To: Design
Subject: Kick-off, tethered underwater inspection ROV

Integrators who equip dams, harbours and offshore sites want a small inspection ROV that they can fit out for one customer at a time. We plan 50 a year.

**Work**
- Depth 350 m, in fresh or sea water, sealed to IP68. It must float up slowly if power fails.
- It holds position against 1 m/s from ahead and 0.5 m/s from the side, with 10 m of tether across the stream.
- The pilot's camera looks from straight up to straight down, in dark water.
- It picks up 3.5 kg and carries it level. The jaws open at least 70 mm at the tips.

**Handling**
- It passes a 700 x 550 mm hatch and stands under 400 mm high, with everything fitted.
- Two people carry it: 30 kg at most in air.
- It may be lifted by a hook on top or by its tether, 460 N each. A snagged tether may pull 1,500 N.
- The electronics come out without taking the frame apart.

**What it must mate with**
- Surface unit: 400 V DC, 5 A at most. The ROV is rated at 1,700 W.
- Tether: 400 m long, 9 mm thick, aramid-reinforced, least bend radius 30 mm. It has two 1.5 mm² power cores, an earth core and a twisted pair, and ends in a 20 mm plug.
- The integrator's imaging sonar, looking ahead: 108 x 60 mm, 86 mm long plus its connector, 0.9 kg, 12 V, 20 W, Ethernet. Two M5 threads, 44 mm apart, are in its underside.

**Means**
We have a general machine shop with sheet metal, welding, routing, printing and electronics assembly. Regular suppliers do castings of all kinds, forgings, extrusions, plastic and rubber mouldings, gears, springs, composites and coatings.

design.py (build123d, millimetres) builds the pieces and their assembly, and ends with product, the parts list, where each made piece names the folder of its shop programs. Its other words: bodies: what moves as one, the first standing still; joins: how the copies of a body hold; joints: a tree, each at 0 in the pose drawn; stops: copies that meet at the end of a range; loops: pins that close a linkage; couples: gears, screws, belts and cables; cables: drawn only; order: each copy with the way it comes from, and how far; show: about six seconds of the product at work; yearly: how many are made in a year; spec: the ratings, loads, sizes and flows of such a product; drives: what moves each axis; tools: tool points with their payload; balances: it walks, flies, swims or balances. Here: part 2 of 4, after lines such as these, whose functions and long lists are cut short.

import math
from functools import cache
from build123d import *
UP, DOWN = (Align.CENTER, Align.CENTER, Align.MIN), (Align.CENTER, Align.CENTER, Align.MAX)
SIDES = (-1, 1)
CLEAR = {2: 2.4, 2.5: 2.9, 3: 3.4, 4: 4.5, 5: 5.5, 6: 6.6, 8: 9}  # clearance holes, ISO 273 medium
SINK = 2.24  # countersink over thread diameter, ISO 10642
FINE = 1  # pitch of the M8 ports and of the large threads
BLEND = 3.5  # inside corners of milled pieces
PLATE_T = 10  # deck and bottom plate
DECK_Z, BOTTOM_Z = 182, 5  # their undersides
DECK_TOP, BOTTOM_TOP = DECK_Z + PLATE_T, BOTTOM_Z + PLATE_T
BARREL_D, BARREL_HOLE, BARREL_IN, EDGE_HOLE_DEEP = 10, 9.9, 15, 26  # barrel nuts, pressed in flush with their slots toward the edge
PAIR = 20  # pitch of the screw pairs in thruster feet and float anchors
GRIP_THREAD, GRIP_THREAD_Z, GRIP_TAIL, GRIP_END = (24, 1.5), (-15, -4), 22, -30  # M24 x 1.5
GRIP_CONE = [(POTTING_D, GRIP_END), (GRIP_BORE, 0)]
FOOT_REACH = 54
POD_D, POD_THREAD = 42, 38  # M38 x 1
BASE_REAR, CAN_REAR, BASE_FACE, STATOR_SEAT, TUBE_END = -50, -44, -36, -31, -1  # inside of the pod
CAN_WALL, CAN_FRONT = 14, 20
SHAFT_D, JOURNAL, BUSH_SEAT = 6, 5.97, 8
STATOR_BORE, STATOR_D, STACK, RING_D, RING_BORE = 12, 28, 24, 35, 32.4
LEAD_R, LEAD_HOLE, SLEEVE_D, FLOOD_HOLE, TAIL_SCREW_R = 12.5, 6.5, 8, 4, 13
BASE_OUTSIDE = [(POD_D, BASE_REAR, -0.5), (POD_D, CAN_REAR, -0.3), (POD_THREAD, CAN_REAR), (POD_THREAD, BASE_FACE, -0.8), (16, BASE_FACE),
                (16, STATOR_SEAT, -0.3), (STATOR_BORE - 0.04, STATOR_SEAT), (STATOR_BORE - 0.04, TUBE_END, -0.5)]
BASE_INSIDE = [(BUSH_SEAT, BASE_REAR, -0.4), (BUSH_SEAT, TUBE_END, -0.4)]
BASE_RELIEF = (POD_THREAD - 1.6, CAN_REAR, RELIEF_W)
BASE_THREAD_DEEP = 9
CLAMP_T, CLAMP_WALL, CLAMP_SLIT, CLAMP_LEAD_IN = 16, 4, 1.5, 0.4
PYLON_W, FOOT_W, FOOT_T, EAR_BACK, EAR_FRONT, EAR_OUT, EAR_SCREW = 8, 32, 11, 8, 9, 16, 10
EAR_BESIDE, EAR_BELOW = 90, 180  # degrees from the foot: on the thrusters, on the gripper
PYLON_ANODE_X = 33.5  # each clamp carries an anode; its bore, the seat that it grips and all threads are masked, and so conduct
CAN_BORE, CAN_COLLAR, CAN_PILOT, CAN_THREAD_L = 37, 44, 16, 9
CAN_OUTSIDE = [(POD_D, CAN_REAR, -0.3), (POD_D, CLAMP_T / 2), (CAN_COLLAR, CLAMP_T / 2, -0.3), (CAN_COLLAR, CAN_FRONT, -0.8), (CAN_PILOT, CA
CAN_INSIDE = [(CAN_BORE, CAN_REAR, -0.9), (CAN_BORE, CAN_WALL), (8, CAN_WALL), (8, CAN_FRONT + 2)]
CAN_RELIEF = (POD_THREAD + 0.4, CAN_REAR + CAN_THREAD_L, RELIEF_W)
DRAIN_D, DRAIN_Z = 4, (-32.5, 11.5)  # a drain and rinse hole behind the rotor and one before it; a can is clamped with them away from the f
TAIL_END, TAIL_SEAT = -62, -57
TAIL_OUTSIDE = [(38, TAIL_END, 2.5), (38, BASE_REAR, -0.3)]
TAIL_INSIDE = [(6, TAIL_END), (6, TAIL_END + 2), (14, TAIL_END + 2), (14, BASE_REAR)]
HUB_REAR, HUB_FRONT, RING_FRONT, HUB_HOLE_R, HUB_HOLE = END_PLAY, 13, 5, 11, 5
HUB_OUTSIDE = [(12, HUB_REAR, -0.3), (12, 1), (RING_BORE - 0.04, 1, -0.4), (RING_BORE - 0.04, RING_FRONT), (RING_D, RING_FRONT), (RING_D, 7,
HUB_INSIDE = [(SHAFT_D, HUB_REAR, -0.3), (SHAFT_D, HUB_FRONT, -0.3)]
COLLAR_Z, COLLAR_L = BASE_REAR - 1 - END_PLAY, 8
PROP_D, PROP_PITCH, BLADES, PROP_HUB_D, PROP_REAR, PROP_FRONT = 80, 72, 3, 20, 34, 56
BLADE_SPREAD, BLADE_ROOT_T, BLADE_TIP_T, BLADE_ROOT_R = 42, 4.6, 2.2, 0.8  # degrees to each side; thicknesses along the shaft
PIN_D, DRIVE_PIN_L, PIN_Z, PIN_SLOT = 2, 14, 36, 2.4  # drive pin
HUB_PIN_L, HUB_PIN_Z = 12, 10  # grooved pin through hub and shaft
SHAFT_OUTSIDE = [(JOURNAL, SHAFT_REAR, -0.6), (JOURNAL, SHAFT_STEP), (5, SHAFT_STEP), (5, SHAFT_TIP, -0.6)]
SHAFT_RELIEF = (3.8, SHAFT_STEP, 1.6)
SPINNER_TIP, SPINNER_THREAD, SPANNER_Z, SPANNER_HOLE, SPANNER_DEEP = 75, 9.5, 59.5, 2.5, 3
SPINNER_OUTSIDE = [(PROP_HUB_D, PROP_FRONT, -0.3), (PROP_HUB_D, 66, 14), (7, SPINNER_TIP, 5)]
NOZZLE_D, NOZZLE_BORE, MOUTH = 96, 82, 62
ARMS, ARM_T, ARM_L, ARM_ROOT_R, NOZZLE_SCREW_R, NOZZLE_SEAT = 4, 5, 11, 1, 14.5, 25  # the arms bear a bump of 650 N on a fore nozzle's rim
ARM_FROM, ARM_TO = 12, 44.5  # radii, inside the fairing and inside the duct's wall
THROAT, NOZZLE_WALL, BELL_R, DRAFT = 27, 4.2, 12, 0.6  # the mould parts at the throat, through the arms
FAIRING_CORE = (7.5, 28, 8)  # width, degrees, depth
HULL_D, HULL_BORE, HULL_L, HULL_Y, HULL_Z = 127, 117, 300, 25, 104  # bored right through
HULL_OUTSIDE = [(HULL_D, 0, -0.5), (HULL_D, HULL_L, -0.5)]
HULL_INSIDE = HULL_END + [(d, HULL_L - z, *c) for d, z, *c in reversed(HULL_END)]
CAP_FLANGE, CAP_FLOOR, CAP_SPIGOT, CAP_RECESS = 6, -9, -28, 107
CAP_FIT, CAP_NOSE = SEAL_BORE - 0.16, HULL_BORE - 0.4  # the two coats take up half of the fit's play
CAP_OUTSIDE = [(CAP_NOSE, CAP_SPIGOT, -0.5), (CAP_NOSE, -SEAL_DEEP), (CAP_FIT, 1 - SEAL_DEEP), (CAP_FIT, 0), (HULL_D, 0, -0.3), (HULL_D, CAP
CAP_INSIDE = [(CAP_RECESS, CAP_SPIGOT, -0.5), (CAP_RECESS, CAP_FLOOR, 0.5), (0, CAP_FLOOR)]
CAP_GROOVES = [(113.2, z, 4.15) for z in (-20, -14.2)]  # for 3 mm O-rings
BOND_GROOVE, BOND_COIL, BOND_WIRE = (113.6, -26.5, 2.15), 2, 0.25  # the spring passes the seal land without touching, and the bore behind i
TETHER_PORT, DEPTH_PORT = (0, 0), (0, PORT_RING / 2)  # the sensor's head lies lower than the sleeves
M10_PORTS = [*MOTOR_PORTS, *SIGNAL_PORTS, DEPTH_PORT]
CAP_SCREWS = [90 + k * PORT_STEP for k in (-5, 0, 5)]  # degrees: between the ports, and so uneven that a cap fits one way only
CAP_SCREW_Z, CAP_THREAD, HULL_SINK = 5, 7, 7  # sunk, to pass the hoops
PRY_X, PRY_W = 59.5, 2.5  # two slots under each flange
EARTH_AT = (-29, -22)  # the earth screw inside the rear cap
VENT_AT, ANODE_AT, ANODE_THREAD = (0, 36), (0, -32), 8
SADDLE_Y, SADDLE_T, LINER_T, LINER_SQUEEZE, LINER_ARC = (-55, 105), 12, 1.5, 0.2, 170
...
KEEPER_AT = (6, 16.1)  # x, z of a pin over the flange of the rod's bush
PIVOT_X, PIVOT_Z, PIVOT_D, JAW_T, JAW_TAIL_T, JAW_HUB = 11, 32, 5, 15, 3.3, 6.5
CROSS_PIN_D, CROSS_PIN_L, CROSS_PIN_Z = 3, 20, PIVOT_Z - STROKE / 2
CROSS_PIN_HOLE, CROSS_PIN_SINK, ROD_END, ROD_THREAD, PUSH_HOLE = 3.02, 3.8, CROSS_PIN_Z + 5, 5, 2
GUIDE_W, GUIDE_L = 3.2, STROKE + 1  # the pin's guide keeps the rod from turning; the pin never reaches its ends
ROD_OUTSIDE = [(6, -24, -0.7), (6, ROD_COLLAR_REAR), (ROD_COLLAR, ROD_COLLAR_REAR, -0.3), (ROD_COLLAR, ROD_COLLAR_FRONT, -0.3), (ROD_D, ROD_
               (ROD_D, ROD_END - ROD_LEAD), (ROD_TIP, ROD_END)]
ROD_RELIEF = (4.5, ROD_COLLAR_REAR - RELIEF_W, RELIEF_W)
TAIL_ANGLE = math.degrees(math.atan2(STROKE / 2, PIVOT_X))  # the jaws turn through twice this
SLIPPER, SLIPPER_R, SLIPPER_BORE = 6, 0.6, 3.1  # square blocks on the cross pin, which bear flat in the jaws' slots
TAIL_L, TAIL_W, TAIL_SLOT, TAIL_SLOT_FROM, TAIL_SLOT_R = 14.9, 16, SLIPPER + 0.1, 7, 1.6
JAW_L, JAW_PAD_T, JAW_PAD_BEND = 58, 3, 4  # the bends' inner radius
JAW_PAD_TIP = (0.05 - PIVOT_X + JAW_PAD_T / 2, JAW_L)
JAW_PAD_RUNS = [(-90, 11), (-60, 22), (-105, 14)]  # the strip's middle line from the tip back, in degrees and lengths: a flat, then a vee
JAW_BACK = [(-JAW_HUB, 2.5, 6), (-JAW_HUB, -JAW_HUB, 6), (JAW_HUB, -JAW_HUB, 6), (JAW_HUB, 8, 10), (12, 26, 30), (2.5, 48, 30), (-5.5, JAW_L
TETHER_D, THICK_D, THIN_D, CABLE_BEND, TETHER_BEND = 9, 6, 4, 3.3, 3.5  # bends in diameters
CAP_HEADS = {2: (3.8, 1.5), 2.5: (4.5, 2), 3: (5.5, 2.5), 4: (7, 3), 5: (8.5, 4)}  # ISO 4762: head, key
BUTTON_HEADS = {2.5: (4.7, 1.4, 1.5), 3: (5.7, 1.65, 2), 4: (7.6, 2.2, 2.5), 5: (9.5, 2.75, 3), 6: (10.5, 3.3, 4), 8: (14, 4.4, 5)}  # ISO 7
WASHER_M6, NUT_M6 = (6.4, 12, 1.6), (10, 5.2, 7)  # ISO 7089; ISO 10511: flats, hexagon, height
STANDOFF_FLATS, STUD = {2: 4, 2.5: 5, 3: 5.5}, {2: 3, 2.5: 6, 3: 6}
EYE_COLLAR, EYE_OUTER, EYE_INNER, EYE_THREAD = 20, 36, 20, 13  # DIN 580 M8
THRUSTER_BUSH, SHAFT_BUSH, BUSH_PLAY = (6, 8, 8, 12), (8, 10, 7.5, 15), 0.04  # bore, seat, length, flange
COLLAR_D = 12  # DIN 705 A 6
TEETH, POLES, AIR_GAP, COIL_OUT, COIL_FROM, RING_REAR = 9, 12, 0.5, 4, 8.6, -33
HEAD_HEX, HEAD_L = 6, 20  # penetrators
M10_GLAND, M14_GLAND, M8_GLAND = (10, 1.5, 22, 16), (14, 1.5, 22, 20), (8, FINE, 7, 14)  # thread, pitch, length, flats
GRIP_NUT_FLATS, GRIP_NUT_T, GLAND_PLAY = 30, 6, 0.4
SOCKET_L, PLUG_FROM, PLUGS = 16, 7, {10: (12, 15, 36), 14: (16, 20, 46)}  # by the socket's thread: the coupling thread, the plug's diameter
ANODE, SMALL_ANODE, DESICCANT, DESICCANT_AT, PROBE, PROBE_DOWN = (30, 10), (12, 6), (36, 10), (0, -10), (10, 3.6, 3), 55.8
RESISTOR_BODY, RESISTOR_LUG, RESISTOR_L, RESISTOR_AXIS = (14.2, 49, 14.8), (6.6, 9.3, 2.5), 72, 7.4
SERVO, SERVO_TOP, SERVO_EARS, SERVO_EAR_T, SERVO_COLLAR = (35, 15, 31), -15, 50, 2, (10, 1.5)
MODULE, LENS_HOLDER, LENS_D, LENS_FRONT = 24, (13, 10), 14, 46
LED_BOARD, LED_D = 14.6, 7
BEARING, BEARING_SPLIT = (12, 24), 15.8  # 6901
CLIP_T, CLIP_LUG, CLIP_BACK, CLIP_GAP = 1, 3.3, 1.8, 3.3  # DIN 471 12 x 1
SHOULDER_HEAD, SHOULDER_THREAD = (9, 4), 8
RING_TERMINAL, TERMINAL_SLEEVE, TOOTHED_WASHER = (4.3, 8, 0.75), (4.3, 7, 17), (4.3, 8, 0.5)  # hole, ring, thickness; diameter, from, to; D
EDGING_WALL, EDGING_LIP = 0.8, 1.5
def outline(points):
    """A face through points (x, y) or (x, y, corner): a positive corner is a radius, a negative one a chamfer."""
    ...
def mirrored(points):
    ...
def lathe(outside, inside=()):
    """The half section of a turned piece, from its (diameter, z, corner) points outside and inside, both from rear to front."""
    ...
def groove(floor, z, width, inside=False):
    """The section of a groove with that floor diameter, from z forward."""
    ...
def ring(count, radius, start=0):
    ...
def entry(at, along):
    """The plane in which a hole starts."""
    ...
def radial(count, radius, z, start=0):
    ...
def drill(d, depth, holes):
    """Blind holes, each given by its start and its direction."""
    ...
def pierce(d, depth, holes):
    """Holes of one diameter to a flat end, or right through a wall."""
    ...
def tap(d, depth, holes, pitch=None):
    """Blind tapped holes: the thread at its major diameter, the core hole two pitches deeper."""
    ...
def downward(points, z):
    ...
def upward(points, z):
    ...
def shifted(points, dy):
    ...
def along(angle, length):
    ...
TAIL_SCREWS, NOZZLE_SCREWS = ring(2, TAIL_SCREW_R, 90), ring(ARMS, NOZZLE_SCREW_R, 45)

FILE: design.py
CAN_DRAINS, DRAIN_L = [hole for z in DRAIN_Z for hole in radial(1, CAN_COLLAR / 2, z, 180)], (CAN_COLLAR - CAN_BORE) / 2 + 0.5


def make_stator_base():
    with BuildPart() as base:
        revolve(lathe(BASE_OUTSIDE, BASE_INSIDE), Axis.Z)
        revolve(groove(*BASE_RELIEF), Axis.Z, mode=Mode.SUBTRACT)
        pierce(SLEEVE_D, BASE_FACE - BASE_REAR, upward([(-LEAD_R, 0)], BASE_REAR))
        pierce(FLOOD_HOLE, BASE_FACE - BASE_REAR, upward([(LEAD_R, 0)], BASE_REAR))
        tap(3, BASE_THREAD_DEEP, upward(TAIL_SCREWS, BASE_REAR))
    return base.part


def make_motor_can():
    with BuildPart() as can:
        revolve(lathe(CAN_OUTSIDE, CAN_INSIDE), Axis.Z)
        pierce(POD_THREAD, CAN_THREAD_L, upward([(0, 0)], CAN_REAR))
        revolve(groove(*CAN_RELIEF, inside=True), Axis.Z, mode=Mode.SUBTRACT)
        pierce(3, CAN_FRONT - CAN_WALL, downward(NOZZLE_SCREWS, CAN_FRONT))
        pierce(DRAIN_D, DRAIN_L, CAN_DRAINS)
    return can.part


HEAD_ROOM = 6.2  # counterbore for an M3 cap screw


def make_tail_cap():
    with BuildPart() as cap:
        revolve(lathe(TAIL_OUTSIDE, TAIL_INSIDE), Axis.Z)
        pierce(LEAD_HOLE, BASE_REAR - TAIL_END, upward([(-LEAD_R, 0)], TAIL_END))
        pierce(FLOOD_HOLE, BASE_REAR - TAIL_END, upward([(LEAD_R, 0)], TAIL_END))
        pierce(CLEAR[3], BASE_REAR - TAIL_END, upward(TAIL_SCREWS, TAIL_END))
        pierce(HEAD_ROOM, TAIL_SEAT - TAIL_END, upward(TAIL_SCREWS, TAIL_END))
    return cap.part


HUB_HOLES, HUB_PIN_HOLE = ring(4, HUB_HOLE_R), radial(1, HUB_PIN_L / 2, HUB_PIN_Z)


def make_rotor_hub():
    with BuildPart() as hub:
        revolve(lathe(HUB_OUTSIDE, HUB_INSIDE), Axis.Z)
        pierce(HUB_HOLE, HUB_FRONT, downward(HUB_HOLES, HUB_FRONT))
        pierce(PIN_D, HUB_PIN_L, HUB_PIN_HOLE)
    return hub.part


SHAFT_PIN_HOLES = radial(1, JOURNAL / 2, HUB_PIN_Z) + radial(1, JOURNAL / 2, PIN_Z)


def make_thruster_shaft():
    with BuildPart() as shaft:
        revolve(lathe(SHAFT_OUTSIDE), Axis.Z)
        revolve(groove(*SHAFT_RELIEF), Axis.Z, mode=Mode.SUBTRACT)
        pierce(PIN_D, SHAFT_D, SHAFT_PIN_HOLES)
    return shaft.part


SPANNER_HOLES = radial(2, PROP_HUB_D / 2, SPANNER_Z)


def make_spinner():
    with BuildPart() as spinner:
        revolve(lathe(SPINNER_OUTSIDE), Axis.Z)
        tap(5, SPINNER_THREAD, upward([(0, 0)], PROP_FRONT))
        drill(SPANNER_HOLE, SPANNER_DEEP, SPANNER_HOLES)
    return spinner.part


def blade_plane(angle, hand):
    """The radial plane at that angle, with its origin on the blade's helix."""
    return Plane((0, 0, (PROP_REAR + PROP_FRONT) / 2 + hand * PROP_PITCH * angle / 360), x_dir=(*along(angle, 1), 0), z_dir=(*along(angle - 90, 1), 0))


@cache
def blade(hand):
    root, tip = PROP_HUB_D / 2 - 2, PROP_D / 2 + 2
    with BuildPart() as one:
        for step in range(-4, 5):
            full = 1 - 0.45 * (step / 4) ** 2  # thinner toward both edges
            with BuildSketch(blade_plane(step * BLADE_SPREAD / 4, hand)):
                Polygon((root, -BLADE_ROOT_T * full / 2), (tip, -BLADE_TIP_T * full / 2), (tip, BLADE_TIP_T * full / 2), (root, BLADE_ROOT_T * full / 2), align=None)
        loft()
        with BuildSketch() as plan:  # a Kaplan blade, wide at the tip
            Polygon((0, 0), along(4 - BLADE_SPREAD, PROP_D), along(BLADE_SPREAD - 4, PROP_D), align=None)
            Circle(PROP_D / 2, mode=Mode.INTERSECT)
            fillet(plan.vertices().group_by(Axis.X)[-1], 13)
        extrude(amount=MOUTH, mode=Mode.INTERSECT)
    return one.part


def propeller(hand, bored=True):
    with BuildPart() as prop:
        with Locations((0, 0, PROP_REAR)):
            Cylinder(PROP_HUB_D / 2, PROP_FRONT - PROP_REAR, align=UP)
        with PolarLocations(0, BLADES, 90):
            add(blade(hand))
        fillet(prop.edges(Select.NEW), BLADE_ROOT_R)
        with Locations((0, 0, PROP_REAR)):
            Box(PROP_HUB_D - 4, PIN_SLOT, PIN_Z + PIN_D / 2 - PROP_REAR, align=UP, mode=Mode.SUBTRACT)
        fillet([e for e in prop.edges(Select.LAST) if e.center().Z > PROP_REAR + 1], BLADE_ROOT_R)
        if bored:
            Hole(SHAFT_D / 2)
    return prop.part


def make_right_propeller():
    return propeller(1)


def make_left_propeller():
    return propeller(-1)


def leaning(radius, height):
    """The radius of a drafted face that far along the pull."""
    return radius + height * math.tan(math.radians(DRAFT))


def duct_section():
    """A wall that thins forward from a bell mouth, widest at its round lip and narrowest at the throat."""
    bore, lip, centre = NOZZLE_BORE / 2, NOZZLE_WALL / 2, Vector(NOZZLE_BORE / 2 + BELL_R, THROAT)
    flare = math.degrees(math.acos((centre.X - NOZZLE_D / 2 + lip) / (BELL_R - lip)))
    with BuildSketch() as section:
        with BuildLine():
            inner, outer = (CenterArc(centre, r, 180, flare) for r in (BELL_R, BELL_R - NOZZLE_WALL))
            TangentArc(inner @ 1, outer @ 1, tangent=inner % 1)
            Polyline(inner @ 0, (leaning(bore, MOUTH - 10 - THROAT), MOUTH - 10), (bore + 1, MOUTH), (bore + 3, MOUTH), outer @ 0)
        make_face()
    return Plane.XZ * section.sketch


def make_nozzle():
    pod, pilot, top = POD_D / 2, CAN_PILOT / 2 + 0.15, (PROP_HUB_D / 2 + 1, PROP_REAR - 1)
    foot, (width, spread, deep) = leaning(pod, CAN_FRONT - THROAT), FAIRING_CORE
    with BuildPart() as nozzle:
        revolve(duct_section(), Axis.Z)
        with BuildSketch(Plane.XZ):
            with BuildLine():  # the fairing that sits on the motor can
                Polyline(top, (leaning(pilot, top[1] - CAN_FRONT), top[1]), (pilot, CAN_FRONT), (foot, CAN_FRONT), (pod, THROAT))
                RadiusArc((pod, THROAT), top, -14)
            make_face()
        revolve(axis=Axis.Z)
        for k in range(ARMS):
            with BuildSketch(Plane.YZ.rotated((0, 0, k * 360 / ARMS)).offset(ARM_FROM)):
                with Locations((0, THROAT)):
                    Ellipse(ARM_T / 2, ARM_L / 2)
            extrude(amount=ARM_TO - ARM_FROM)
            fillet([e for e in nozzle.edges(Select.NEW) if math.hypot((e @ 0.5).X, (e @ 0.5).Y) > pod + 3], ARM_ROOT_R)
        with BuildSketch(Plane.XY.offset(CAN_FRONT)):
            for k in range(ARMS):
                SlotArc(CenterArc((0, 0), NOZZLE_SCREW_R, k * 360 / ARMS - spread / 2, spread, mode=Mode.PRIVATE), width)
        extrude(amount=deep, taper=1, mode=Mode.SUBTRACT)
        for d, z in ((CLEAR[3], CAN_FRONT), (HEAD_ROOM, NOZZLE_SEAT)):
            with Locations(*[(x, y, z) for x, y in NOZZLE_SCREWS]):
                Cone(d / 2, leaning(d / 2, PROP_REAR - z), PROP_REAR - z, align=UP, mode=Mode.SUBTRACT)
    return nozzle.part


def clamp_outline(bore, reach, ear):
    with BuildSketch() as sketch:
        Circle(bore / 2 + CLAMP_WALL)
        Rectangle(reach, PYLON_W, align=(Align.MIN, Align.CENTER))
        with Locations((reach, 0)):
            Rectangle(FOOT_T, FOOT_W, align=(Align.MAX, Align.CENTER))
        with Locations(along(ear + 90, EAR_BACK)):
            Rectangle(bore / 2 + EAR_OUT, EAR_BACK + EAR_FRONT, rotation=ear, align=(Align.MIN, Align.MAX))
        corners = [v for v in sketch.vertices() if abs(v.Y) > 1]
        inner = [v for v in corners if abs(v.Y) < PYLON_W / 2 + 1 or math.hypot(v.X, v.Y) < bore / 2 + CLAMP_WALL + 1]
        outer = [tuple(v) for v in corners if v not in inner]
        fillet(inner, BLEND)
        fillet([sketch.vertices().sort_by_distance(p)[0] for p in outer], 1.5)
    return sketch.sketch


def foot_holes(reach):
    return [((reach, s * PAIR / 2, 0), (-1, 0, 0)) for s in SIDES]


def ear_hole(bore, ear):
    start = Vector(along(ear, bore / 2 + EAR_SCREW)) + Vector(along(ear + 90, EAR_BACK))
    return [(tuple(start), (*along(ear - 90, 1), 0))]


PYLON_ANODE = [((PYLON_ANODE_X, -PYLON_W / 2, 0), (0, 1, 0))]


def clamp(bore, reach, ear):
    with BuildPart() as part:
        extrude(clamp_outline(bore, reach, ear), CLAMP_T / 2, both=True)
        Hole(bore / 2)
        chamfer([e for e in part.edges().filter_by(GeomType.CIRCLE) if abs(e.radius - bore / 2) < 0.01], CLAMP_LEAD_IN)
        Box(bore, CLAMP_SLIT, 2 * CLAMP_T, rotation=(0, 0, ear), align=(Align.MIN, Align.CENTER, Align.CENTER), mode=Mode.SUBTRACT)
        pierce(5, FOOT_T, foot_holes(reach))
        pierce(4, EAR_BACK + EAR_FRONT, ear_hole(bore, ear))
        pierce(CLEAR[4], EAR_BACK, ear_hole(bore, ear))
        pierce(4, PYLON_W, PYLON_ANODE)
    return part.part


def make_thruster_clamp():
    return clamp(POD_D, FOOT_REACH, EAR_BESIDE)


def make_gripper_clamp():
    return clamp(BARREL_OD, DECK_Z - GRIPPER_Z, EAR_BELOW)


# ================================================================ pressure hull
HULL_HOLES = [hole for z in (CAP_SCREW_Z, HULL_L - CAP_SCREW_Z) for angle in CAP_SCREWS for hole in radial(1, HULL_D / 2, z, angle)]
CAP_HOLES = [hole for angle in CAP_SCREWS for hole in radial(1, CAP_FIT / 2, -CAP_SCREW_Z, angle)]
CAP_WALL = CAP_FLANGE - CAP_FLOOR


def make_hull_tube():
    with BuildPart() as tube:
        revolve(lathe(HULL_OUTSIDE, HULL_INSIDE), Axis.Z)
        with Locations(*[entry(*hole) for hole in HULL_HOLES]):
            CounterSinkHole(CLEAR[3] / 2, HULL_SINK / 2, (HULL_D - HULL_BORE) / 2, counter_sink_angle=90)
    return tube.part


def cap_blank():
    with BuildPart() as cap:
        revolve(lathe(CAP_OUTSIDE, CAP_INSIDE), Axis.Z)
        for seat in (*CAP_GROOVES, BOND_GROOVE):
            revolve(groove(*seat), Axis.Z, mode=Mode.SUBTRACT)
        with PolarLocations(PRY_X, 2):
            Box(HULL_D, HULL_D, PRY_W, align=(Align.MIN, Align.CENTER, Align.MIN), mode=Mode.SUBTRACT)
        tap(3, CAP_THREAD, CAP_HOLES)
    return cap.part


CAP_M4 = TRAY_SCREWS + mirrored([EARTH_AT])  # the rear cap's own x points to starboard


def make_rear_cap():
    with BuildPart() as cap:
        add(cap_blank())
        pierce(M10_GLAND[0], CAP_WALL, downward(M10_PORTS, CAP_FLANGE))
        pierce(M14_GLAND[0], CAP_WALL, downward([TETHER_PORT], CAP_FLANGE))
        tap(4, TRAY_THREAD, upward(CAP_M4, CAP_FLOOR))
    return cap.part


def make_front_cap():
    with BuildPart() as cap:
        add(cap_blank())
        pierce(M10_GLAND[0], CAP_WALL, downward([VENT_AT], CAP_FLANGE))
        tap(5, ANODE_THREAD, downward([ANODE_AT], CAP_FLANGE))
    return cap.part


SADDLE_FOOT_HOLES = [((s * SADDLE_SCREW_X, SADDLE_FOOT, 0), (0, 1, 0)) for s in SIDES]
SADDLE_EAR = -HOOP_GAP - SADDLE_HALF[3][1]
SADDLE_EAR_HOLES = [((s * HOOP_SCREW_X, -HOOP_GAP - SADDLE_EAR, 0), (0, 1, 0)) for s in SIDES]
HOOP_HOLES = [((s * HOOP_SCREW_X, HOOP_GAP, 0), (0, 1, 0)) for s in SIDES]


def make_saddle():
    with BuildPart() as saddle:
        with BuildSketch():
            add(outline(SADDLE_HALF + mirrored(SADDLE_HALF)))
            Circle(SADDLE_R, mode=Mode.SUBTRACT)
            with Locations(*SADDLE_WAYS):
                Circle(SADDLE_WAY / 2, mode=Mode.SUBTRACT)
        extrude(amount=SADDLE_T / 2, both=True)
        chamfer([edge for face in saddle.faces().filter_by(Plane.XY) for wire in face.inner_wires() for edge in wire.edges()], SADDLE_WAY_EDGE)
        tap(5, SADDLE_THREAD, SADDLE_FOOT_HOLES)
        pierce(CLEAR[5], SADDLE_EAR, SADDLE_EAR_HOLES)
    return saddle.part


def make_hoop():
    with BuildPart() as hoop:
        with BuildSketch() as sketch:
            Circle(HOOP_R)
            Rectangle(2 * HOOP_END, 2 * (HOOP_GAP + HOOP_EAR))
            fillet([v for v in sketch.vertices() if abs(v.X) < HOOP_R], BLEND)
            Circle(SADDLE_R, mode=Mode.SUBTRACT)
            split(bisect_by=Plane.XZ.offset(-HOOP_GAP), keep=Keep.BOTTOM)
        extrude(amount=SADDLE_T / 2, both=True)
        pierce(5, HOOP_EAR, HOOP_HOLES)
    return hoop.part


def make_liner():
    with BuildPart() as liner:
        with BuildSketch(Plane.XZ.rotated((0, 0, 90 - LINER_ARC / 2))):
            with Locations((HULL_D / 2 + LINER_T / 2, 0)):
                Rectangle(LINER_T, SADDLE_T)
        revolve(axis=Axis.Z, revolution_arc=LINER_ARC)
    return liner.part


# ================================================================ electronics carrier
BAR_SCREWS = [(s * BAR_SCREW_X, y) for y in BAR_Y for s in SIDES]
RESISTOR_SCREWS = [(RESISTOR_AT[0] + x, RESISTOR_AT[1] + y) for x, y in RESISTOR_HOLES]
TRAY_M3 = shifted(POWER_HOLES, POWER_Y) + BAR_SCREWS + mirrored(shifted(CONVERTER_HOLES, CONVERTER_Y) + RESISTOR_SCREWS)
TRAY_M25 = shifted(COMPUTER_HOLES, COMPUTER_Y) + shifted(MODEM_HOLES, MODEM_Y)
TRAY_REAR_HOLES = [((x, TRAY_REAR, z), (0, -1, 0)) for x, z in TRAY_SCREWS]
TRAY_FRONT_HOLES = [((x, TRAY_FRONT, z), (0, 1, 0)) for x, z in TRAY_SCREWS]


def channel(start, end, top):
    """The tray's section between two upturned edges."""
    return outline([(start, top), (start, TRAY_Z, TRAY_BEND + TRAY_T), (end, TRAY_Z, TRAY_BEND + TRAY_T), (end, top),
                    (end - TRAY_T, top), (end - TRAY_T, TRAY_TOP, TRAY_BEND), (start + TRAY_T, TRAY_TOP, TRAY_BEND), (start + TRAY_T, top)])


def make_tray():
    front, rear = FLANGE_Y
    with BuildPart() as tray:
        extrude(Plane.XZ.offset(-front) * channel(-TRAY_W / 2, TRAY_W / 2, FLANGE_TOP), rear - front, dir=(0, 1, 0))
        fillet(tray.edges().filter_by(Axis.X).group_by(Axis.Z)[-1], TRAY_R)
        extrude(Plane.YZ * channel(TRAY_FRONT, TRAY_REAR, TRAY_LIP), TRAY_NECK / 2, both=True)
        fillet([e for e in tray.edges().filter_by(Axis.Z) if abs(e.center().Y - rear) < 0.1 and abs(e.center().X) < TRAY_NECK / 2 + 1], TRAY_R)
        with BuildSketch(Plane.XY.offset(TRAY_Z)):
            with Locations((0, TRAY_REAR)):
                RectangleRounded(TRAY_NOTCH_W, 2 * (TRAY_REAR - TRAY_NOTCH_Y), TRAY_R)
        extrude(amount=TRAY_LIP - TRAY_Z, mode=Mode.SUBTRACT)
        with BuildSketch(Plane.XY.offset(TRAY_Z)):
            with Locations(*TRAY_SLOT_AT):
                RectangleRounded(*TRAY_SLOT, TRAY_SLOT_R)
        extrude(amount=TRAY_T, mode=Mode.SUBTRACT)
        pierce(3, TRAY_T, downward(TRAY_M3, TRAY_TOP))
        pierce(2.5, TRAY_T, downward(TRAY_M25, TRAY_TOP))
        pierce(CLEAR[4], TRAY_T, TRAY_REAR_HOLES)
        pierce(3, TRAY_T, TRAY_FRONT_HOLES)
    return tray.part


def make_tray_ring():
    """Carries the tray's free end in the tube."""
    with BuildPart() as part:
        with BuildSketch(mode=Mode.PRIVATE) as windows:
            Circle(TRAY_RING_BORE / 2)
            Rectangle(TRAY_RING_D, 2 * TRAY_RING_BAR, mode=Mode.SUBTRACT)
            fillet(windows.vertices(), 5)
        Cylinder(TRAY_RING_D / 2, TRAY_RING_T, align=UP)
        extrude(windows.sketch, TRAY_RING_T, mode=Mode.SUBTRACT)
        pierce(CLEAR[3], TRAY_RING_T, downward(TRAY_SCREWS, TRAY_RING_T))
    return part.part


def make_clamp_bar():
    with BuildPart() as bar:
        with BuildSketch():
            RectangleRounded(*BAR, 3)
            with GridLocations(2 * BAR_SCREW_X, 0, 2, 1):
                Circle(CLEAR[3] / 2, mode=Mode.SUBTRACT)
        extrude(amount=TRAY_T)
    return bar.part


BOARD_R = 3


def bare_board(size, holes, hole):
    with BuildPart() as board:
        with BuildSketch():
            RectangleRounded(*size, BOARD_R)
            with Locations(*holes):
                Circle(hole / 2, mode=Mode.SUBTRACT)
        extrude(amount=BOARD_T)
    return board.part


def make_power_board():
    return bare_board(POWER_BOARD, POWER_HOLES, 3.2)


def make_controller_board():
    return bare_board(CONTROL_BOARD, COMPUTER_HOLES, 2.7)


# ================================================================ camera, lamps and tilt drive
CAMERA_BOLTS = ring(4, CAMERA_PCD / 2, 45)
CAMERA_FOOT_HOLES = [((0, -CAMERA_D / 2, CAMERA_L - CAMERA_NOSE + z), (0, 1, 0)) for z in CAMERA_SCREWS]


def face_groove(bore, z):
    return Plane.XZ * outline([(bore / 2, z), (bore / 2, z - FACE_GROOVE_DEEP), (bore / 2 + FACE_GROOVE_W, z - FACE_GROOVE_DEEP), (bore / 2 + FACE_GROOVE_W, z)])

def make_camera_tube():
    with BuildPart() as tube:
        revolve(lathe(CAMERA_OUTSIDE, CAMERA_INSIDE), Axis.Z)
        revolve(face_groove(WINDOW_RING, WINDOW_SEAT), Axis.Z, mode=Mode.SUBTRACT)
        revolve(groove(*CAMERA_SEAM), Axis.Z, mode=Mode.SUBTRACT)
        tap(3, CAMERA_THREAD, downward(CAMERA_BOLTS, RING_SEAT) + upward(CAMERA_BOLTS, CAMERA_CAP_T))
        tap(4, CAMERA_FOOT_THREAD, CAMERA_FOOT_HOLES)
    return tube.part


def make_camera_cap():
    with BuildPart() as cap:
        revolve(lathe(CAMERA_CAP_OUTSIDE), Axis.Z)
        revolve(groove(*CAMERA_CAP_GROOVE), Axis.Z, mode=Mode.SUBTRACT)
        Hole(8 / 2)  # M8 x 1 port
        pierce(CLEAR[3], CAMERA_CAP_T, upward(CAMERA_BOLTS, 0))
        tap(2, MODULE_THREAD, downward(MODULE_HOLES, CAMERA_SPIGOT))
    return cap.part


def make_camera_window():
    with BuildPart() as window:
        revolve(lathe(WINDOW_OUTSIDE), Axis.Z)
    return window.part


def make_camera_ring():
    with BuildPart() as part:
        revolve(lathe(CAMERA_RING_OUTSIDE, CAMERA_RING_INSIDE), Axis.Z)
        pierce(CLEAR[3], CAMERA_L - RING_SEAT, downward(CAMERA_BOLTS, CAMERA_L))
    return part.part


LAMP_WIRE_L = LAMP_FLOOR - LAMP_REAR - LAMP_PORT - 1


def make_lamp_body():
    with BuildPart() as body:
        revolve(lathe(LAMP_OUTSIDE, LAMP_INSIDE), Axis.Z)
        revolve(groove(*LAMP_RELIEF), Axis.Z, mode=Mode.SUBTRACT)
        revolve(face_groove(LAMP_RING, LAMP_FACE), Axis.Z, mode=Mode.SUBTRACT)
        tap(8, LAMP_PORT, upward([LAMP_PORT_AT], LAMP_REAR), FINE)
        pierce(LAMP_WIRE_D, LAMP_WIRE_L, downward([LAMP_WIRE_AT], LAMP_FLOOR))
    return body.part


def make_lamp_window():
    with BuildPart() as window:
        revolve(lathe(LAMP_WINDOW_OUTSIDE), Axis.Z)
    return window.part


def make_lamp_bezel():
    with BuildPart() as bezel:
        revolve(lathe(BEZEL_OUTSIDE, BEZEL_INSIDE), Axis.Z)
        pierce(LAMP_THREAD, BEZEL_THREAD_L, upward([(0, 0)], BEZEL_REAR))
        revolve(groove(*BEZEL_RELIEF, inside=True), Axis.Z, mode=Mode.SUBTRACT)
    return bezel.part


LAMPS_AT = [(s * LAMP_X, -LAMP_DOWN) for s in SIDES]
TRUNNIONS = [((s * CRADLE_X, 0, 0), (-s, 0, 0)) for s in SIDES]
CRADLE_CAMERA_HOLES = [((0, CRADLE_WEB, z), (0, 1, 0)) for z in CAMERA_SCREWS]
CRADLE_LAMP_GRUBS = [((x, CRADLE_BOTTOM, 0), (0, 1, 0)) for x, y in LAMPS_AT]
CRADLE_SHAFT_GRUBS = [((s * TILT_SCREW_X, CRADLE_TOP, 0), (0, -1, 0)) for s in SIDES]
CRADLE_ANODE_HOLE, CRADLE_ANODE_THREAD = upward([CRADLE_ANODE], -CRADLE_T / 2), 7.2
CRADLE_WEB_T, CRADLE_LUG_T = CAMERA_UP - CAMERA_D / 2 - CRADLE_WEB + 1, -LAMP_DOWN - CRADLE_BOTTOM - LAMP_HOLE / 2 + 1


def make_cradle():
    with BuildPart() as cradle:
        with BuildSketch():
            add(outline(CRADLE_HALF + mirrored(CRADLE_HALF)))
            with Locations((0, CAMERA_UP)):
                Circle(CAMERA_D / 2, mode=Mode.SUBTRACT)
            with Locations(*LAMPS_AT):
                Circle(LAMP_HOLE / 2, mode=Mode.SUBTRACT)
        extrude(amount=CRADLE_T / 2, both=True)
        drill(TRUNNION_D, TRUNNION_DEEP, TRUNNIONS)
        pierce(CLEAR[4], CRADLE_WEB_T, CRADLE_CAMERA_HOLES)
        pierce(4, CRADLE_LUG_T, CRADLE_LAMP_GRUBS)
        pierce(4, CRADLE_TOP, CRADLE_SHAFT_GRUBS)
        tap(4, CRADLE_ANODE_THREAD, CRADLE_ANODE_HOLE)
    return cradle.part


TILT_POST_HOLES = [((x, DECK_TOP - TILT_Z, TILT_POST_T / 2), (0, 1, 0)) for x in TILT_POST_SCREWS]


def make_tilt_post():
    with BuildPart() as post:
        with BuildSketch():
            Circle(TILT_POST_W / 2)
            Rectangle(TILT_POST_W, TILT_Z - DECK_TOP, align=(Align.CENTER, Align.MAX))
            Circle(BUSH_HOUSING / 2, mode=Mode.SUBTRACT)
        extrude(amount=TILT_POST_T)
        tap(4, TILT_POST_THREAD, TILT_POST_HOLES)
    return post.part


BOX_R = 4
BOX_PORT = [((BOX_MID + BOX[0] / 2, 0, BOX_PORT_Z), (-1, 0, 0))]
BOX_PORT_L = (BOX[0] - BOX_ROOM[0]) / 2 + 2
BOX_FOOT_HOLES = [((x, -BOX[1] / 2, -BOX_WALL / 2), (0, 1, 0)) for x in BOX_FEET]


def make_tilt_box():
    with BuildPart() as box:
        with BuildSketch(Plane((BOX_MID, 0, -BOX_L))):
            RectangleRounded(*BOX, BOX_R)
        extrude(amount=BOX_L)
        with BuildSketch(Plane((BOX_MID, 0, -BOX_L))):
            SlotOverall(*BOX_ROOM)
        extrude(amount=BOX_L - SERVO_LEDGE, mode=Mode.SUBTRACT)
        with BuildSketch(Plane((BOX_MID, 0, -BOX_L))):
            RectangleRounded(*SERVO_ROOM, BLEND)
        extrude(amount=BOX_L - BOX_WALL, mode=Mode.SUBTRACT)
        with BuildSketch(Plane((BOX_MID, 0, -BOX_L))):
            SlotOverall(*[v + FACE_GROOVE_W for v in LID_RING])
            SlotOverall(*[v - FACE_GROOVE_W for v in LID_RING], mode=Mode.SUBTRACT)
        extrude(amount=FACE_GROOVE_DEEP, mode=Mode.SUBTRACT)
        CounterBoreHole(ROD_BORE / 2, BUSH_HOUSING / 2, GLAND_DEEP)
        Cone(BUSH_HOUSING / 2, GLAND_MOUTH / 2, GLAND_LEAD, align=DOWN, mode=Mode.SUBTRACT)
        tap(2.5, SERVO_THREAD, upward(SERVO_HOLES, -SERVO_LEDGE))
        tap(3, LID_THREAD, upward(LID_SCREWS, -BOX_L))
        tap(4, BOX_THREAD, BOX_FOOT_HOLES)
        pierce(8, BOX_PORT_L, BOX_PORT)
    return box.part


LID_ANODE_HOLE = upward([(BOX_MID, 0)], -BOX_L - LID_T)


def make_tilt_lid():
    with BuildPart() as lid:
        with BuildSketch(Plane((BOX_MID, 0, -BOX_L))):
            RectangleRounded(*BOX, BOX_R)
        extrude(amount=-LID_T)
        with BuildSketch(Plane((BOX_MID, 0, -BOX_L))):
            SlotOverall(*[v - 0.3 for v in BOX_ROOM])
        extrude(amount=LID_PILOT)
        pierce(CLEAR[3], LID_T, downward(LID_SCREWS, -BOX_L))
        tap(4, LID_ANODE_THREAD, LID_ANODE_HOLE)
    return lid.part


def spline(play=0.0):
    return [along(180 * k / SPLINE_TEETH, (SPLINE_ROOT if k % 2 else SPLINE_D) / 2 - play) for k in range(2 * SPLINE_TEETH)]


def make_tilt_shaft():
    with BuildPart() as shaft:
        revolve(lathe(TILT_SHAFT_OUTSIDE), Axis.Z)
        drill(SPLINE_ROOT - 0.1, SPLINE_PILOT, upward([(0, 0)], -BOX_WALL))
        extrude(Plane.XY.offset(-BOX_WALL) * outline(spline()), SPLINE_DEEP, mode=Mode.SUBTRACT)
        with Locations((0, TILT_FLAT, TILT_FLAT_Z)):
            Box(ROD_D, ROD_D, TILT_FLAT_W, align=(Align.CENTER, Align.MIN, Align.CENTER), mode=Mode.SUBTRACT)
    return shaft.part


# ================================================================ gripper
BARREL_HOLES = radial(NOSE_SCREWS, BARREL_OD / 2, NOSE_SCREW_Z, 90)
NOSE_HOLES = radial(NOSE_SCREWS, NOSE_OUTSIDE[2][0] / 2, NOSE_SCREW_Z, 90)
PIVOT_HOLES = [((s * PIVOT_X, NOSE_FLAT, PIVOT_Z), (0, -1, 0)) for s in SIDES]
PIVOT_THREADS = [((s * PIVOT_X, -FORK_W / 2, PIVOT_Z), (0, -1, 0)) for s in SIDES]
KEEPER_HOLE = [((KEEPER_AT[0], NOSE_FLAT, KEEPER_AT[1]), (0, -1, 0))]
CHEEK_T = 11
MOTOR_SCREWS = ring(4, MOTOR_PCD / 2, 45)
CUP_KEY_HOLE, NUT_GRUB = radial(1, CUP_OUTSIDE[0][0] / 2, GRUB_Z), radial(1, NUT_OUTSIDE[0][0] / 2, GRUB_Z)
ROD_PIN_HOLES = radial(2, ROD_D / 2, CROSS_PIN_Z, 90)
NOSE_PUSH_HOLE, NOSE_PUSH_L = radial(1, NOSE_D / 2, PIVOT_Z, -90), (NOSE_D - FORK_W) / 2


def make_gripper_barrel():
    with BuildPart() as barrel:
        revolve(lathe(BARREL_OUTSIDE, BARREL_INSIDE), Axis.Z)
        pierce(8, BARREL_FLOOR - BARREL_REAR, upward([(0, 0)], BARREL_REAR))  # M8 x 1 port
        pierce(CLEAR[3], 4, BARREL_HOLES)
    return barrel.part


def make_gripper_nose():
    with BuildPart() as nose:
        revolve(lathe(NOSE_OUTSIDE, NOSE_INSIDE), Axis.Z)
        for seat in (NOSE_RELIEF, NOSE_GROOVE):
            revolve(groove(*seat), Axis.Z, mode=Mode.SUBTRACT)
        with Locations((0, 0, FORK_FLOOR)):
            Box(NOSE_D + 2, FORK_W, NOSE_L, align=UP, mode=Mode.SUBTRACT)
        with Locations((0, NOSE_FLAT, FORK_FLOOR)):
            Box(NOSE_D, NOSE_D, NOSE_L, align=(Align.CENTER, Align.MIN, Align.MIN), mode=Mode.SUBTRACT)
        with BuildSketch(Plane.XZ):
            with Locations((0, PIVOT_Z)):
                SlotCenterToCenter(GUIDE_L, GUIDE_W, rotation=90)
        extrude(amount=-NOSE_FLAT, mode=Mode.SUBTRACT)
        pierce(PIVOT_D, NOSE_FLAT, PIVOT_HOLES)
        pierce(PIN_D, NOSE_FLAT, KEEPER_HOLE)
        pierce(PUSH_HOLE, NOSE_PUSH_L, NOSE_PUSH_HOLE)
        pierce(4, CHEEK_T, PIVOT_THREADS)
        tap(3, NOSE_THREAD, NOSE_HOLES)
    return nose.part


def make_motor_cup():
    with BuildPart() as cup:
        revolve(lathe(CUP_OUTSIDE, CUP_INSIDE), Axis.Z)
        pierce(CUP_THREAD, CUP_MOUTH - BEARING_FRONT, downward([(0, 0)], CUP_MOUTH))
        revolve(groove(*CUP_RELIEF, inside=True), Axis.Z, mode=Mode.SUBTRACT)
        pierce(CLEAR[2.5], CUP_FLOOR - MOTOR_Z, upward(MOTOR_SCREWS, MOTOR_Z))
        pierce(4, 5, CUP_KEY_HOLE)
    return cup.part


def make_drive_nut():
    with BuildPart() as nut:
        revolve(lathe(NUT_OUTSIDE, NUT_INSIDE), Axis.Z)
        revolve(groove(*NUT_GROOVE), Axis.Z, mode=Mode.SUBTRACT)
        tap(6, NUT_THREAD, downward([(0, 0)], NUT_FRONT))
        pierce(3, 6, NUT_GRUB)
    return nut.part


def make_push_rod():
    with BuildPart() as rod:
        revolve(lathe(ROD_OUTSIDE), Axis.Z)
        revolve(groove(*ROD_RELIEF), Axis.Z, mode=Mode.SUBTRACT)
        tap(3, ROD_THREAD, downward([(0, 0)], ROD_END))
        with Locations(*[entry(*hole) for hole in ROD_PIN_HOLES]):
            CounterSinkHole(CROSS_PIN_HOLE / 2, CROSS_PIN_SINK / 2, ROD_D / 2, counter_sink_angle=90)
    return rod.part


def pad_line(side):
    """A face of the pad from the tip back: +1 that on the jaw, -1 that which grips."""
    off, ways = side * JAW_PAD_T / 2, [angle for angle, _ in JAW_PAD_RUNS]
    at = Vector(JAW_PAD_TIP)
    points = [tuple(at + Vector(along(ways[0] + 90, off)))[:2]]
    for (come, length), go in zip(JAW_PAD_RUNS, ways[1:] + ways[-1:]):
        at += Vector(along(come, length))
        x, y, _ = at + Vector(along((come + go) / 2 + 90, off / math.cos(math.radians(go - come) / 2)))
        points.append((x, y, JAW_PAD_BEND + JAW_PAD_T * (side * (go - come) < 0)) if go != come else (x, y))
    return points


def make_jaw_pad():
    with BuildPart() as pad:
        extrude(outline(pad_line(-1) + pad_line(1)[::-1]), JAW_T / 2, both=True)
    return pad.part


def jaw_tail():
    with BuildSketch() as tail:
        SlotCenterPoint(along(180 + TAIL_ANGLE, TAIL_L), (0, 0), TAIL_W)
        Circle(TAIL_L, mode=Mode.INTERSECT)
    return tail.sketch


def make_jaw():
    """About its pivot, x outward and y forward; the slotted tail lies at the bottom."""
    *seat, end = pad_line(1)
    run_out = Vector(end) + Vector(along(JAW_PAD_RUNS[-1][0], 2))
    with BuildPart() as jaw:
        extrude(outline([*JAW_BACK, *seat, (run_out.X, run_out.Y, BLEND)]), JAW_T / 2, both=True)
        extrude(Plane.XY.offset(-JAW_T / 2) * jaw_tail(), JAW_TAIL_T)
        fillet(jaw.edges(Select.NEW).filter_by(Axis.Z), BLEND)
        with BuildSketch():
            with Locations(along(180 + TAIL_ANGLE, TAIL_SLOT_FROM + TAIL_L / 2)):
                RectangleRounded(TAIL_L, TAIL_SLOT, TAIL_SLOT_R, rotation=TAIL_ANGLE)
        extrude(amount=JAW_T, both=True, mode=Mode.SUBTRACT)
        Hole(PIVOT_D / 2)
    return jaw.part


def make_slipper():
    with BuildPart() as slipper:
        with BuildSketch():
            RectangleRounded(SLIPPER, SLIPPER, SLIPPER_R)
            Circle(SLIPPER_BORE / 2, mode=Mode.SUBTRACT)
        extrude(amount=JAW_TAIL_T)
    return slipper.part


# ================================================================ standard parts
def hexagon(flats, z, height):
    """A hexagon with turned ends, its corners toward x."""
    corner = flats / math.sqrt(3)
    with BuildPart() as part:
        with BuildSketch(Plane.XY.offset(z)):
            RegularPolygon(corner, 6)
        extrude(amount=height)
        revolve(lathe([(2 * corner + 0.1, z, -0.07 * flats), (2 * corner + 0.1, z + height, -0.07 * flats)]), Axis.Z, mode=Mode.INTERSECT)
    return part.part


def key_socket(flats, z, depth):
    with BuildSketch(Plane.XY.offset(z)) as socket:
        RegularPolygon(flats / 2, 6, major_radius=False)
    return Solid.extrude(socket.sketch.face(), (0, 0, -depth))


def shank(d, length):
    return [(d, -length, -min(0.12 * d, 0.6)), (d, 0)]


def turned(outside, inside=()):
    with BuildPart() as part:
        revolve(lathe(outside, inside), Axis.Z)
    return part.part


def sleeve(bore, outside, start, end):
    return turned([(outside, start), (outside, end)], [(bore, start), (bore, end)])


@cache
def cap_screw(d, length):
    head, key = CAP_HEADS[d]
    with BuildPart() as screw:
        revolve(lathe([*shank(d, length), (head, 0), (head, d, -0.1 * d)]), Axis.Z)
        add(key_socket(key, d, 0.55 * d), mode=Mode.SUBTRACT)
    return screw.part


@cache
def button_screw(d, length):
    head, height, key = BUTTON_HEADS[d]
    with BuildPart() as screw:
        revolve(lathe(shank(d, length)), Axis.Z)
        with BuildSketch(Plane.XZ):
            with BuildLine():
                Polyline((0.2 * head, height), (0, height), (0, 0), (head / 2, 0), (head / 2, 0.15 * height))
                RadiusArc((head / 2, 0.15 * height), (0.2 * head, height), -0.6 * head)
            make_face()
        revolve(axis=Axis.Z)
        add(key_socket(key, height, 0.7 * height), mode=Mode.SUBTRACT)
    return screw.part


@cache
def countersunk_screw(d, length):
    with BuildPart() as screw:
        revolve(lathe([shank(d, length)[0], (d, (1 - SINK) * d / 2), (SINK * d, 0)]), Axis.Z)
        add(key_socket(BUTTON_HEADS[d][2], 0, 0.44 * d), mode=Mode.SUBTRACT)
    return screw.part


@cache
def set_screw(d, length):
    with BuildPart() as screw:
        revolve(lathe(shank(d, length)), Axis.Z)
        add(key_socket(d / 2, 0, 0.39 * length), mode=Mode.SUBTRACT)
    return screw.part


def dowel_pin(d, length):
    return turned([(d, 0, -0.1 * d), (d, length, -0.1 * d)])


def o_ring(bore, cord):
    with BuildPart() as seal:
        Torus((bore + cord) / 2, cord / 2)
    return seal.part


def bush(bore, seat, length, flange):
    tip = BUSH_FLANGE_T - length  # drawn as pressed in, without the oversize it is sold with
    return turned([(seat, tip, -0.3), (seat, 0), (flange, 0), (flange, BUSH_FLANGE_T)], [(bore + BUSH_PLAY, tip), (bore + BUSH_PLAY, BUSH_FLANGE_T, -0.3)])


def standoff_depth(d, length):
    return min(length - 1, 6)


def standoff(d, length):
    with BuildPart() as post:
        add(hexagon(STANDOFF_FLATS[d], 0, length))
        revolve(lathe(shank(d, STUD[d])), Axis.Z)
        pierce(d, standoff_depth(d, length), downward([(0, 0)], length))
    return post.part


def flat_washer(bore, outside, thickness):
    return sleeve(bore, outside, 0, thickness)


def make_bond_spring():
    with BuildPart() as spring:
        Torus((BOND_GROOVE[0] + BOND_COIL) / 2, BOND_COIL / 2)
        Torus((BOND_GROOVE[0] + BOND_COIL) / 2, BOND_COIL / 2 - BOND_WIRE, mode=Mode.SUBTRACT)
    return spring.part


def make_lock_nut():
    flats, body, height = NUT_M6
    with BuildPart() as nut:
        add(hexagon(flats, 0, body))
        revolve(lathe([(flats - 0.6, body), (flats - 0.6, height, 0.7)]), Axis.Z)
        Hole(6 / 2)
    return nut.part


def make_barrel_nut():
    with BuildPart() as nut:
        revolve(lathe([(BARREL_D, -PLATE_T, -0.5), (BARREL_D, 0, -0.5)]), Axis.Z)
        pierce(5, BARREL_D, [((BARREL_D / 2, 0, -PLATE_T / 2), (-1, 0, 0))])
        Box(2 * BARREL_D, 1.5, 1.5, align=DOWN, mode=Mode.SUBTRACT)
    return nut.part


def make_eye_bolt():
    wire = (EYE_OUTER - EYE_INNER) / 2
    with BuildPart() as bolt:
        revolve(lathe([*shank(8, EYE_THREAD), (EYE_COLLAR, 0), (EYE_COLLAR, 2.7), (4.5, 6)]), Axis.Z)
        with Locations(Location((0, 0, EYE_OUTER / 2 + 0.2), (90, 0, 0))):
            Torus((EYE_OUTER - wire) / 2, wire / 2)
    return bolt.part


def make_shaft_collar():
    with BuildPart() as collar:
        revolve(lathe([(COLLAR_D, -COLLAR_L, -0.4), (COLLAR_D, 0, -0.4)], [(SHAFT_D, -COLLAR_L), (SHAFT_D, 0)]), Axis.Z)
        pierce(4, COLLAR_D / 2, radial(1, COLLAR_D / 2, -COLLAR_L / 2))
    return collar.part


def make_circlip():
    floor = NUT_GROOVE[0] / 2
    with BuildPart() as clip:
        with BuildSketch():
            with Locations((0, 0.2 * CLIP_BACK)):
                Circle(floor + 0.8 * CLIP_BACK)
            Rectangle(3 * CLIP_GAP, floor + CLIP_LUG, align=(Align.CENTER, Align.MAX))
            Circle(floor + CLIP_LUG, mode=Mode.INTERSECT)
            Circle(floor, mode=Mode.SUBTRACT)
            Rectangle(CLIP_GAP, 2 * floor, align=(Align.CENTER, Align.MAX), mode=Mode.SUBTRACT)
            with Locations(*[(s * CLIP_GAP, -floor - 0.8) for s in SIDES]):
                Circle(0.85, mode=Mode.SUBTRACT)
        extrude(amount=CLIP_T)
    return clip.part


def make_bearing_inner_ring():
    return sleeve(BEARING[0], BEARING_SPLIT, 0, BEARING_W)


def make_bearing_outer_ring():
    return turned([(BEARING[1], 0, -0.3), (BEARING[1], BEARING_W, -0.3)], [(BEARING_SPLIT + 0.2, 0), (BEARING_SPLIT + 0.2, BEARING_W)])


def make_jaw_pivot():
    (head, height), length = SHOULDER_HEAD, NOSE_FLAT + FORK_W / 2
    with BuildPart() as screw:
        revolve(lathe([*shank(4, SHOULDER_THREAD), (PIVOT_D - 0.04, 0), (PIVOT_D - 0.04, length), (head, length), (head, length + height, -0.4)]), Axis.Z)
        add(key_socket(2.5, length + height, 2), mode=Mode.SUBTRACT)
    return screw.part


# ================================================================ bought units
def make_stator():
    """Nine wound teeth on a bored hub."""
    tooth = 2.6
    with BuildPart() as stator:
        with BuildSketch(Plane.XY.offset(STATOR_SEAT)):
            Circle(STATOR_D / 2)
            Circle(STATOR_D / 2 - 1, mode=Mode.SUBTRACT)
            with PolarLocations(STATOR_D / 2, TEETH):
                Rectangle(4, 1.6, mode=Mode.SUBTRACT)
            Circle(COIL_FROM - 0.6)
            with PolarLocations(STATOR_D / 2 - 4, TEETH, 180 / TEETH):
                Rectangle(7, tooth)
        extrude(amount=STACK)
        for k in range(TEETH):
            with BuildSketch(Plane.YZ.rotated((0, 0, (2 * k + 1) * 180 / TEETH)).offset(COIL_FROM)):
                with Locations((0, STATOR_SEAT + STACK / 2)):
                    SlotOverall(STACK + 2 * COIL_OUT, 2.2 * tooth, rotation=90)
            extrude(amount=STATOR_D / 2 - 1.5 - COIL_FROM)
        Hole(STATOR_BORE / 2)
    return stator.part


def make_magnet_ring():
    with BuildPart() as rotor:
        with BuildSketch(Plane.XY.offset(STATOR_SEAT)):
            Circle(RING_D / 2)
            Circle(STATOR_D / 2 + AIR_GAP, mode=Mode.SUBTRACT)
            with PolarLocations(RING_BORE / 2 - 1, POLES):
                Rectangle(4, 1.2, mode=Mode.SUBTRACT)
        extrude(amount=STACK)
        add(sleeve(RING_BORE, RING_D, RING_REAR, RING_FRONT))
    return rotor.part


def make_lead_grommet():
    return sleeve(THICK_D, SLEEVE_D, BASE_REAR, BASE_FACE)


@cache
def penetrator(gland, cable=0, length=HEAD_L):
    """Its head seats on z = 0."""
    d, _, thread, flats = gland
    with BuildPart() as body:
        add(hexagon(flats, 0, HEAD_HEX))
        revolve(lathe([*shank(d, thread), (d, HEAD_HEX), (flats - 3, HEAD_HEX), (flats - 3, length, -1.5)]), Axis.Z)
        add(sleeve(d + 0.8, d + 0.8 + 2 * FACE_GROOVE_W, 0, FACE_GROOVE_DEEP), mode=Mode.SUBTRACT)
        if cable:
            Hole((cable + GLAND_PLAY) / 2)  # epoxy fills the play round the cable
    return body.part


def bulkhead_socket(gland):
    """Its head seats on z = 0; a key in its mouth clocks the plug."""
    d, _, thread, flats = gland
    nose = PLUGS[d][0]
    with BuildPart() as socket:
        add(hexagon(flats, 0, HEAD_HEX))
        revolve(lathe([*shank(d, thread), (nose, 0), (nose, SOCKET_L, -0.6)], [(0, PLUG_FROM + 1), (nose - 3, PLUG_FROM + 1), (nose - 3, SOCKET_L, -0.3)]), Axis.Z)
        add(sleeve(d + 0.8, d + 0.8 + 2 * FACE_GROOVE_W, 0, FACE_GROOVE_DEEP), mode=Mode.SUBTRACT)
        with Locations((0, nose / 2 - 1.5, PLUG_FROM + 1)):
            Box(1.5, 2, SOCKET_L - PLUG_FROM - 2, align=UP)
    return socket.part


def plug(gland, lead):
    """About its socket; coupling sleeve, insert and moulded boot are one piece."""
    nose, d, end = PLUGS[gland[0]]
    with BuildPart() as body:
        revolve(lathe([(d, PLUG_FROM, -0.5), (d, end - d, -0.5), (d - 3, end - d), (d - 3, end - d / 2), (lead + 2, end)],
                      [(nose, PLUG_FROM), (nose, SOCKET_L), (nose - 3.1, SOCKET_L), (nose - 3.1, PLUG_FROM + 1.5), (0, PLUG_FROM + 1.5)]), Axis.Z)
        with Locations((0, nose / 2 - 2.1, PLUG_FROM)):
            Box(1.7, 1.2, SOCKET_L - PLUG_FROM - 0.5, align=UP, mode=Mode.SUBTRACT)
    return body.part


def make_tether_grip_nut():
    with BuildPart() as nut:
        add(hexagon(GRIP_NUT_FLATS, 0, GRIP_NUT_T))
        Hole(GRIP_THREAD[0] / 2)
    return nut.part


def make_tether_potting():
    return turned(GRIP_CONE, [(TETHER_D, z) for _, z in GRIP_CONE])


def make_depth_sensor():
    d, _, thread, flats = M10_GLAND
    with BuildPart() as sensor:
        add(hexagon(flats, 0, HEAD_HEX))
        revolve(lathe(shank(d, thread)), Axis.Z)
        add(sleeve(d + 0.8, d + 0.8 + 2 * FACE_GROOVE_W, 0, FACE_GROOVE_DEEP), mode=Mode.SUBTRACT)
        pierce(3, 2, downward([(0, 0)], HEAD_HEX))
    return sensor.part


def make_vent_plug():
    with BuildPart() as plug:
        add(penetrator(M10_GLAND, length=HEAD_HEX + 4))
        add(key_socket(5, HEAD_HEX + 4, 3), mode=Mode.SUBTRACT)
    return plug.part


def anode(d, height, screw):
    return turned([(d, 0), (d, height, d / 10)], [(CLEAR[screw], 0), (CLEAR[screw], height)])


def make_desiccant():
    d, height = DESICCANT
    return turned([(d, 0), (d, height, 2)])


def block(size, corner=1):
    with BuildPart() as part:
        with BuildSketch():
            RectangleRounded(*size[:2], corner)
        extrude(amount=size[2])
    return part.part


def make_leak_probe():
    return block(PROBE, 0.5)


def make_thermal_pad():
    return block((*ESC[:2], PAD_T))


def make_side_pad():
    return block(SIDE_PAD)


def make_slot_grommet():
    with BuildPart() as grommet:
        for grow, z, height, mode in ((EDGING_LIP, -EDGING_WALL, EDGING_WALL, Mode.ADD), (0, 0, TRAY_T, Mode.ADD), (EDGING_LIP, TRAY_T, EDGING_WALL, Mode.ADD),
                                      (-EDGING_WALL, -EDGING_WALL, TRAY_T + 2 * EDGING_WALL, Mode.SUBTRACT)):
            with BuildSketch(Plane.XY.offset(z)):
                RectangleRounded(*[v + 2 * grow for v in TRAY_SLOT], TRAY_SLOT_R + grow)
            extrude(amount=height, mode=mode)
    return grommet.part


def make_toothed_washer():
    return sleeve(*TOOTHED_WASHER[:2], 0, TOOTHED_WASHER[2])


TERMINAL_AXIS = 1.65  # of the wire, over the ring's face


def make_ring_terminal():
    (hole, d, thickness), (barrel, start, end) = RING_TERMINAL, TERMINAL_SLEEVE
    with BuildPart() as terminal:
        with BuildSketch():
            Circle(d / 2)
            Rectangle(start + 1, barrel - 1.5, align=(Align.MIN, Align.CENTER))
            Circle(hole / 2, mode=Mode.SUBTRACT)
        extrude(amount=thickness)
        with Locations(Location((start, 0, TERMINAL_AXIS), (0, 90, 0))):
            Cylinder(barrel / 2, end - start, align=UP)
        pierce(barrel - 1, 6, [((end, 0, TERMINAL_AXIS), (-1, 0, 0))])
    return terminal.part


def make_speed_controller():
    """Transistors against the heat spreader at z = 0, a plug at each end."""
    with BuildPart() as esc:
        add(block(ESC))
        with Locations(*[(0, s * ESC[1] / 2, ESC[2]) for s in SIDES]):
            Box(ESC[0], 6, 1, align=DOWN, mode=Mode.SUBTRACT)
    return esc.part


def make_converter():
    with BuildPart() as brick:
        add(block(CONVERTER, 3))
        with Locations(*[(0, s * CONVERTER[1] / 2, CONVERTER[2]) for s in SIDES]):  # terminal decks
            Box(CONVERTER[0] - 8, 30, 3, align=DOWN, mode=Mode.SUBTRACT)
        pierce(CLEAR[3], CONVERTER[2], upward(CONVERTER_HOLES, 0))
    return brick.part

def make_braking_resistor():
    """A lug at two opposite corners and a solder tag at each end; its ribs are left off."""
    width, length, thickness = RESISTOR_LUG
    with BuildPart() as resistor:
        add(block(RESISTOR_BODY))
        for x, y in RESISTOR_HOLES:
            with Locations((x - math.copysign(width / 2, x), y)):
                add(block((2 * width, length, thickness)))
        with Locations((0, 0, RESISTOR_AXIS)):
            Cylinder(1, RESISTOR_L, rotation=(90, 0, 0))
        pierce(3.2, thickness, upward(RESISTOR_HOLES, 0))
    return resistor.part


def module(size, holes, hole, parts):
    """A bought board with its larger parts, each (x, y, width, length, height)."""
    with BuildPart() as board:
        add(bare_board(size, holes, hole))
        for x, y, *body in parts:
            with Locations((x, y, BOARD_T)):
                Box(*body, align=UP)
    return board.part


def make_computer():
    return module(COMPUTER, COMPUTER_HOLES, 2.7, [(-4, 0, 16, 16, 5), (0, -24.5, 51, 5, 8.5), (25.5, 6, 14, 13, 7), (-25.5, -8, 14, 15, 8), (29, -12, 7, 9, 4), (14, -10, 10, 12, 1.2)])


def make_modem():
    return module(MODEM, MODEM_HOLES, 2.7, [(0, 0, 12, 12, 1.5), (-14, -4, 10, 10, 8), (-8, 13, 12, 8, 7), (9, 13, 12, 8, 7), (22, 0, 8, 16, 6)])


def make_capacitor_bank():
    with BuildPart() as bank:
        extrude(Plane.XZ * outline(CAPACITOR_HALF + mirrored(CAPACITOR_HALF)), CAPACITOR_L / 2, both=True)
    return bank.part


def make_camera_module():
    with BuildPart() as camera:
        add(module((MODULE, MODULE), MODULE_HOLES, 2.2, [(0, 0, LENS_HOLDER[0], LENS_HOLDER[0], LENS_HOLDER[1])]))
        front = LENS_FRONT - CAMERA_SPIGOT - MODULE_STANDOFF
        revolve(lathe([(LENS_D - 2, BOARD_T), (LENS_D - 2, front - 5), (LENS_D, front - 5), (LENS_D, front, -0.5)], [(0, front - 1), (LENS_D - 4, front - 1), (LENS_D - 3, front)]), Axis.Z)
    return camera.part


def make_led_module():
    with BuildPart() as led:
        revolve(lathe([(LED_BOARD, 0), (LED_BOARD, BOARD_T), (LED_D, BOARD_T), (LED_D, BOARD_T + 0.8, 0.5)]), Axis.Z)
        with BuildSketch():
            SlotCenterPoint((0, LED_BOARD / 2), LAMP_WIRE_AT, LAMP_WIRE_D)
        extrude(amount=BOARD_T, mode=Mode.SUBTRACT)
    return led.part


def make_reflector():
    rear, front = LAMP_FLOOR + BOARD_T, LAMP_FACE - 0.05
    return turned([(LED_D + 3, rear), (LAMP_BORE - 0.2, front - 2), (LAMP_BORE - 0.2, front)], [(LED_D + 0.4, rear), (LAMP_BORE - 1.4, front)])


SERVO_FACE = SERVO_TOP + SERVO_COLLAR[1]
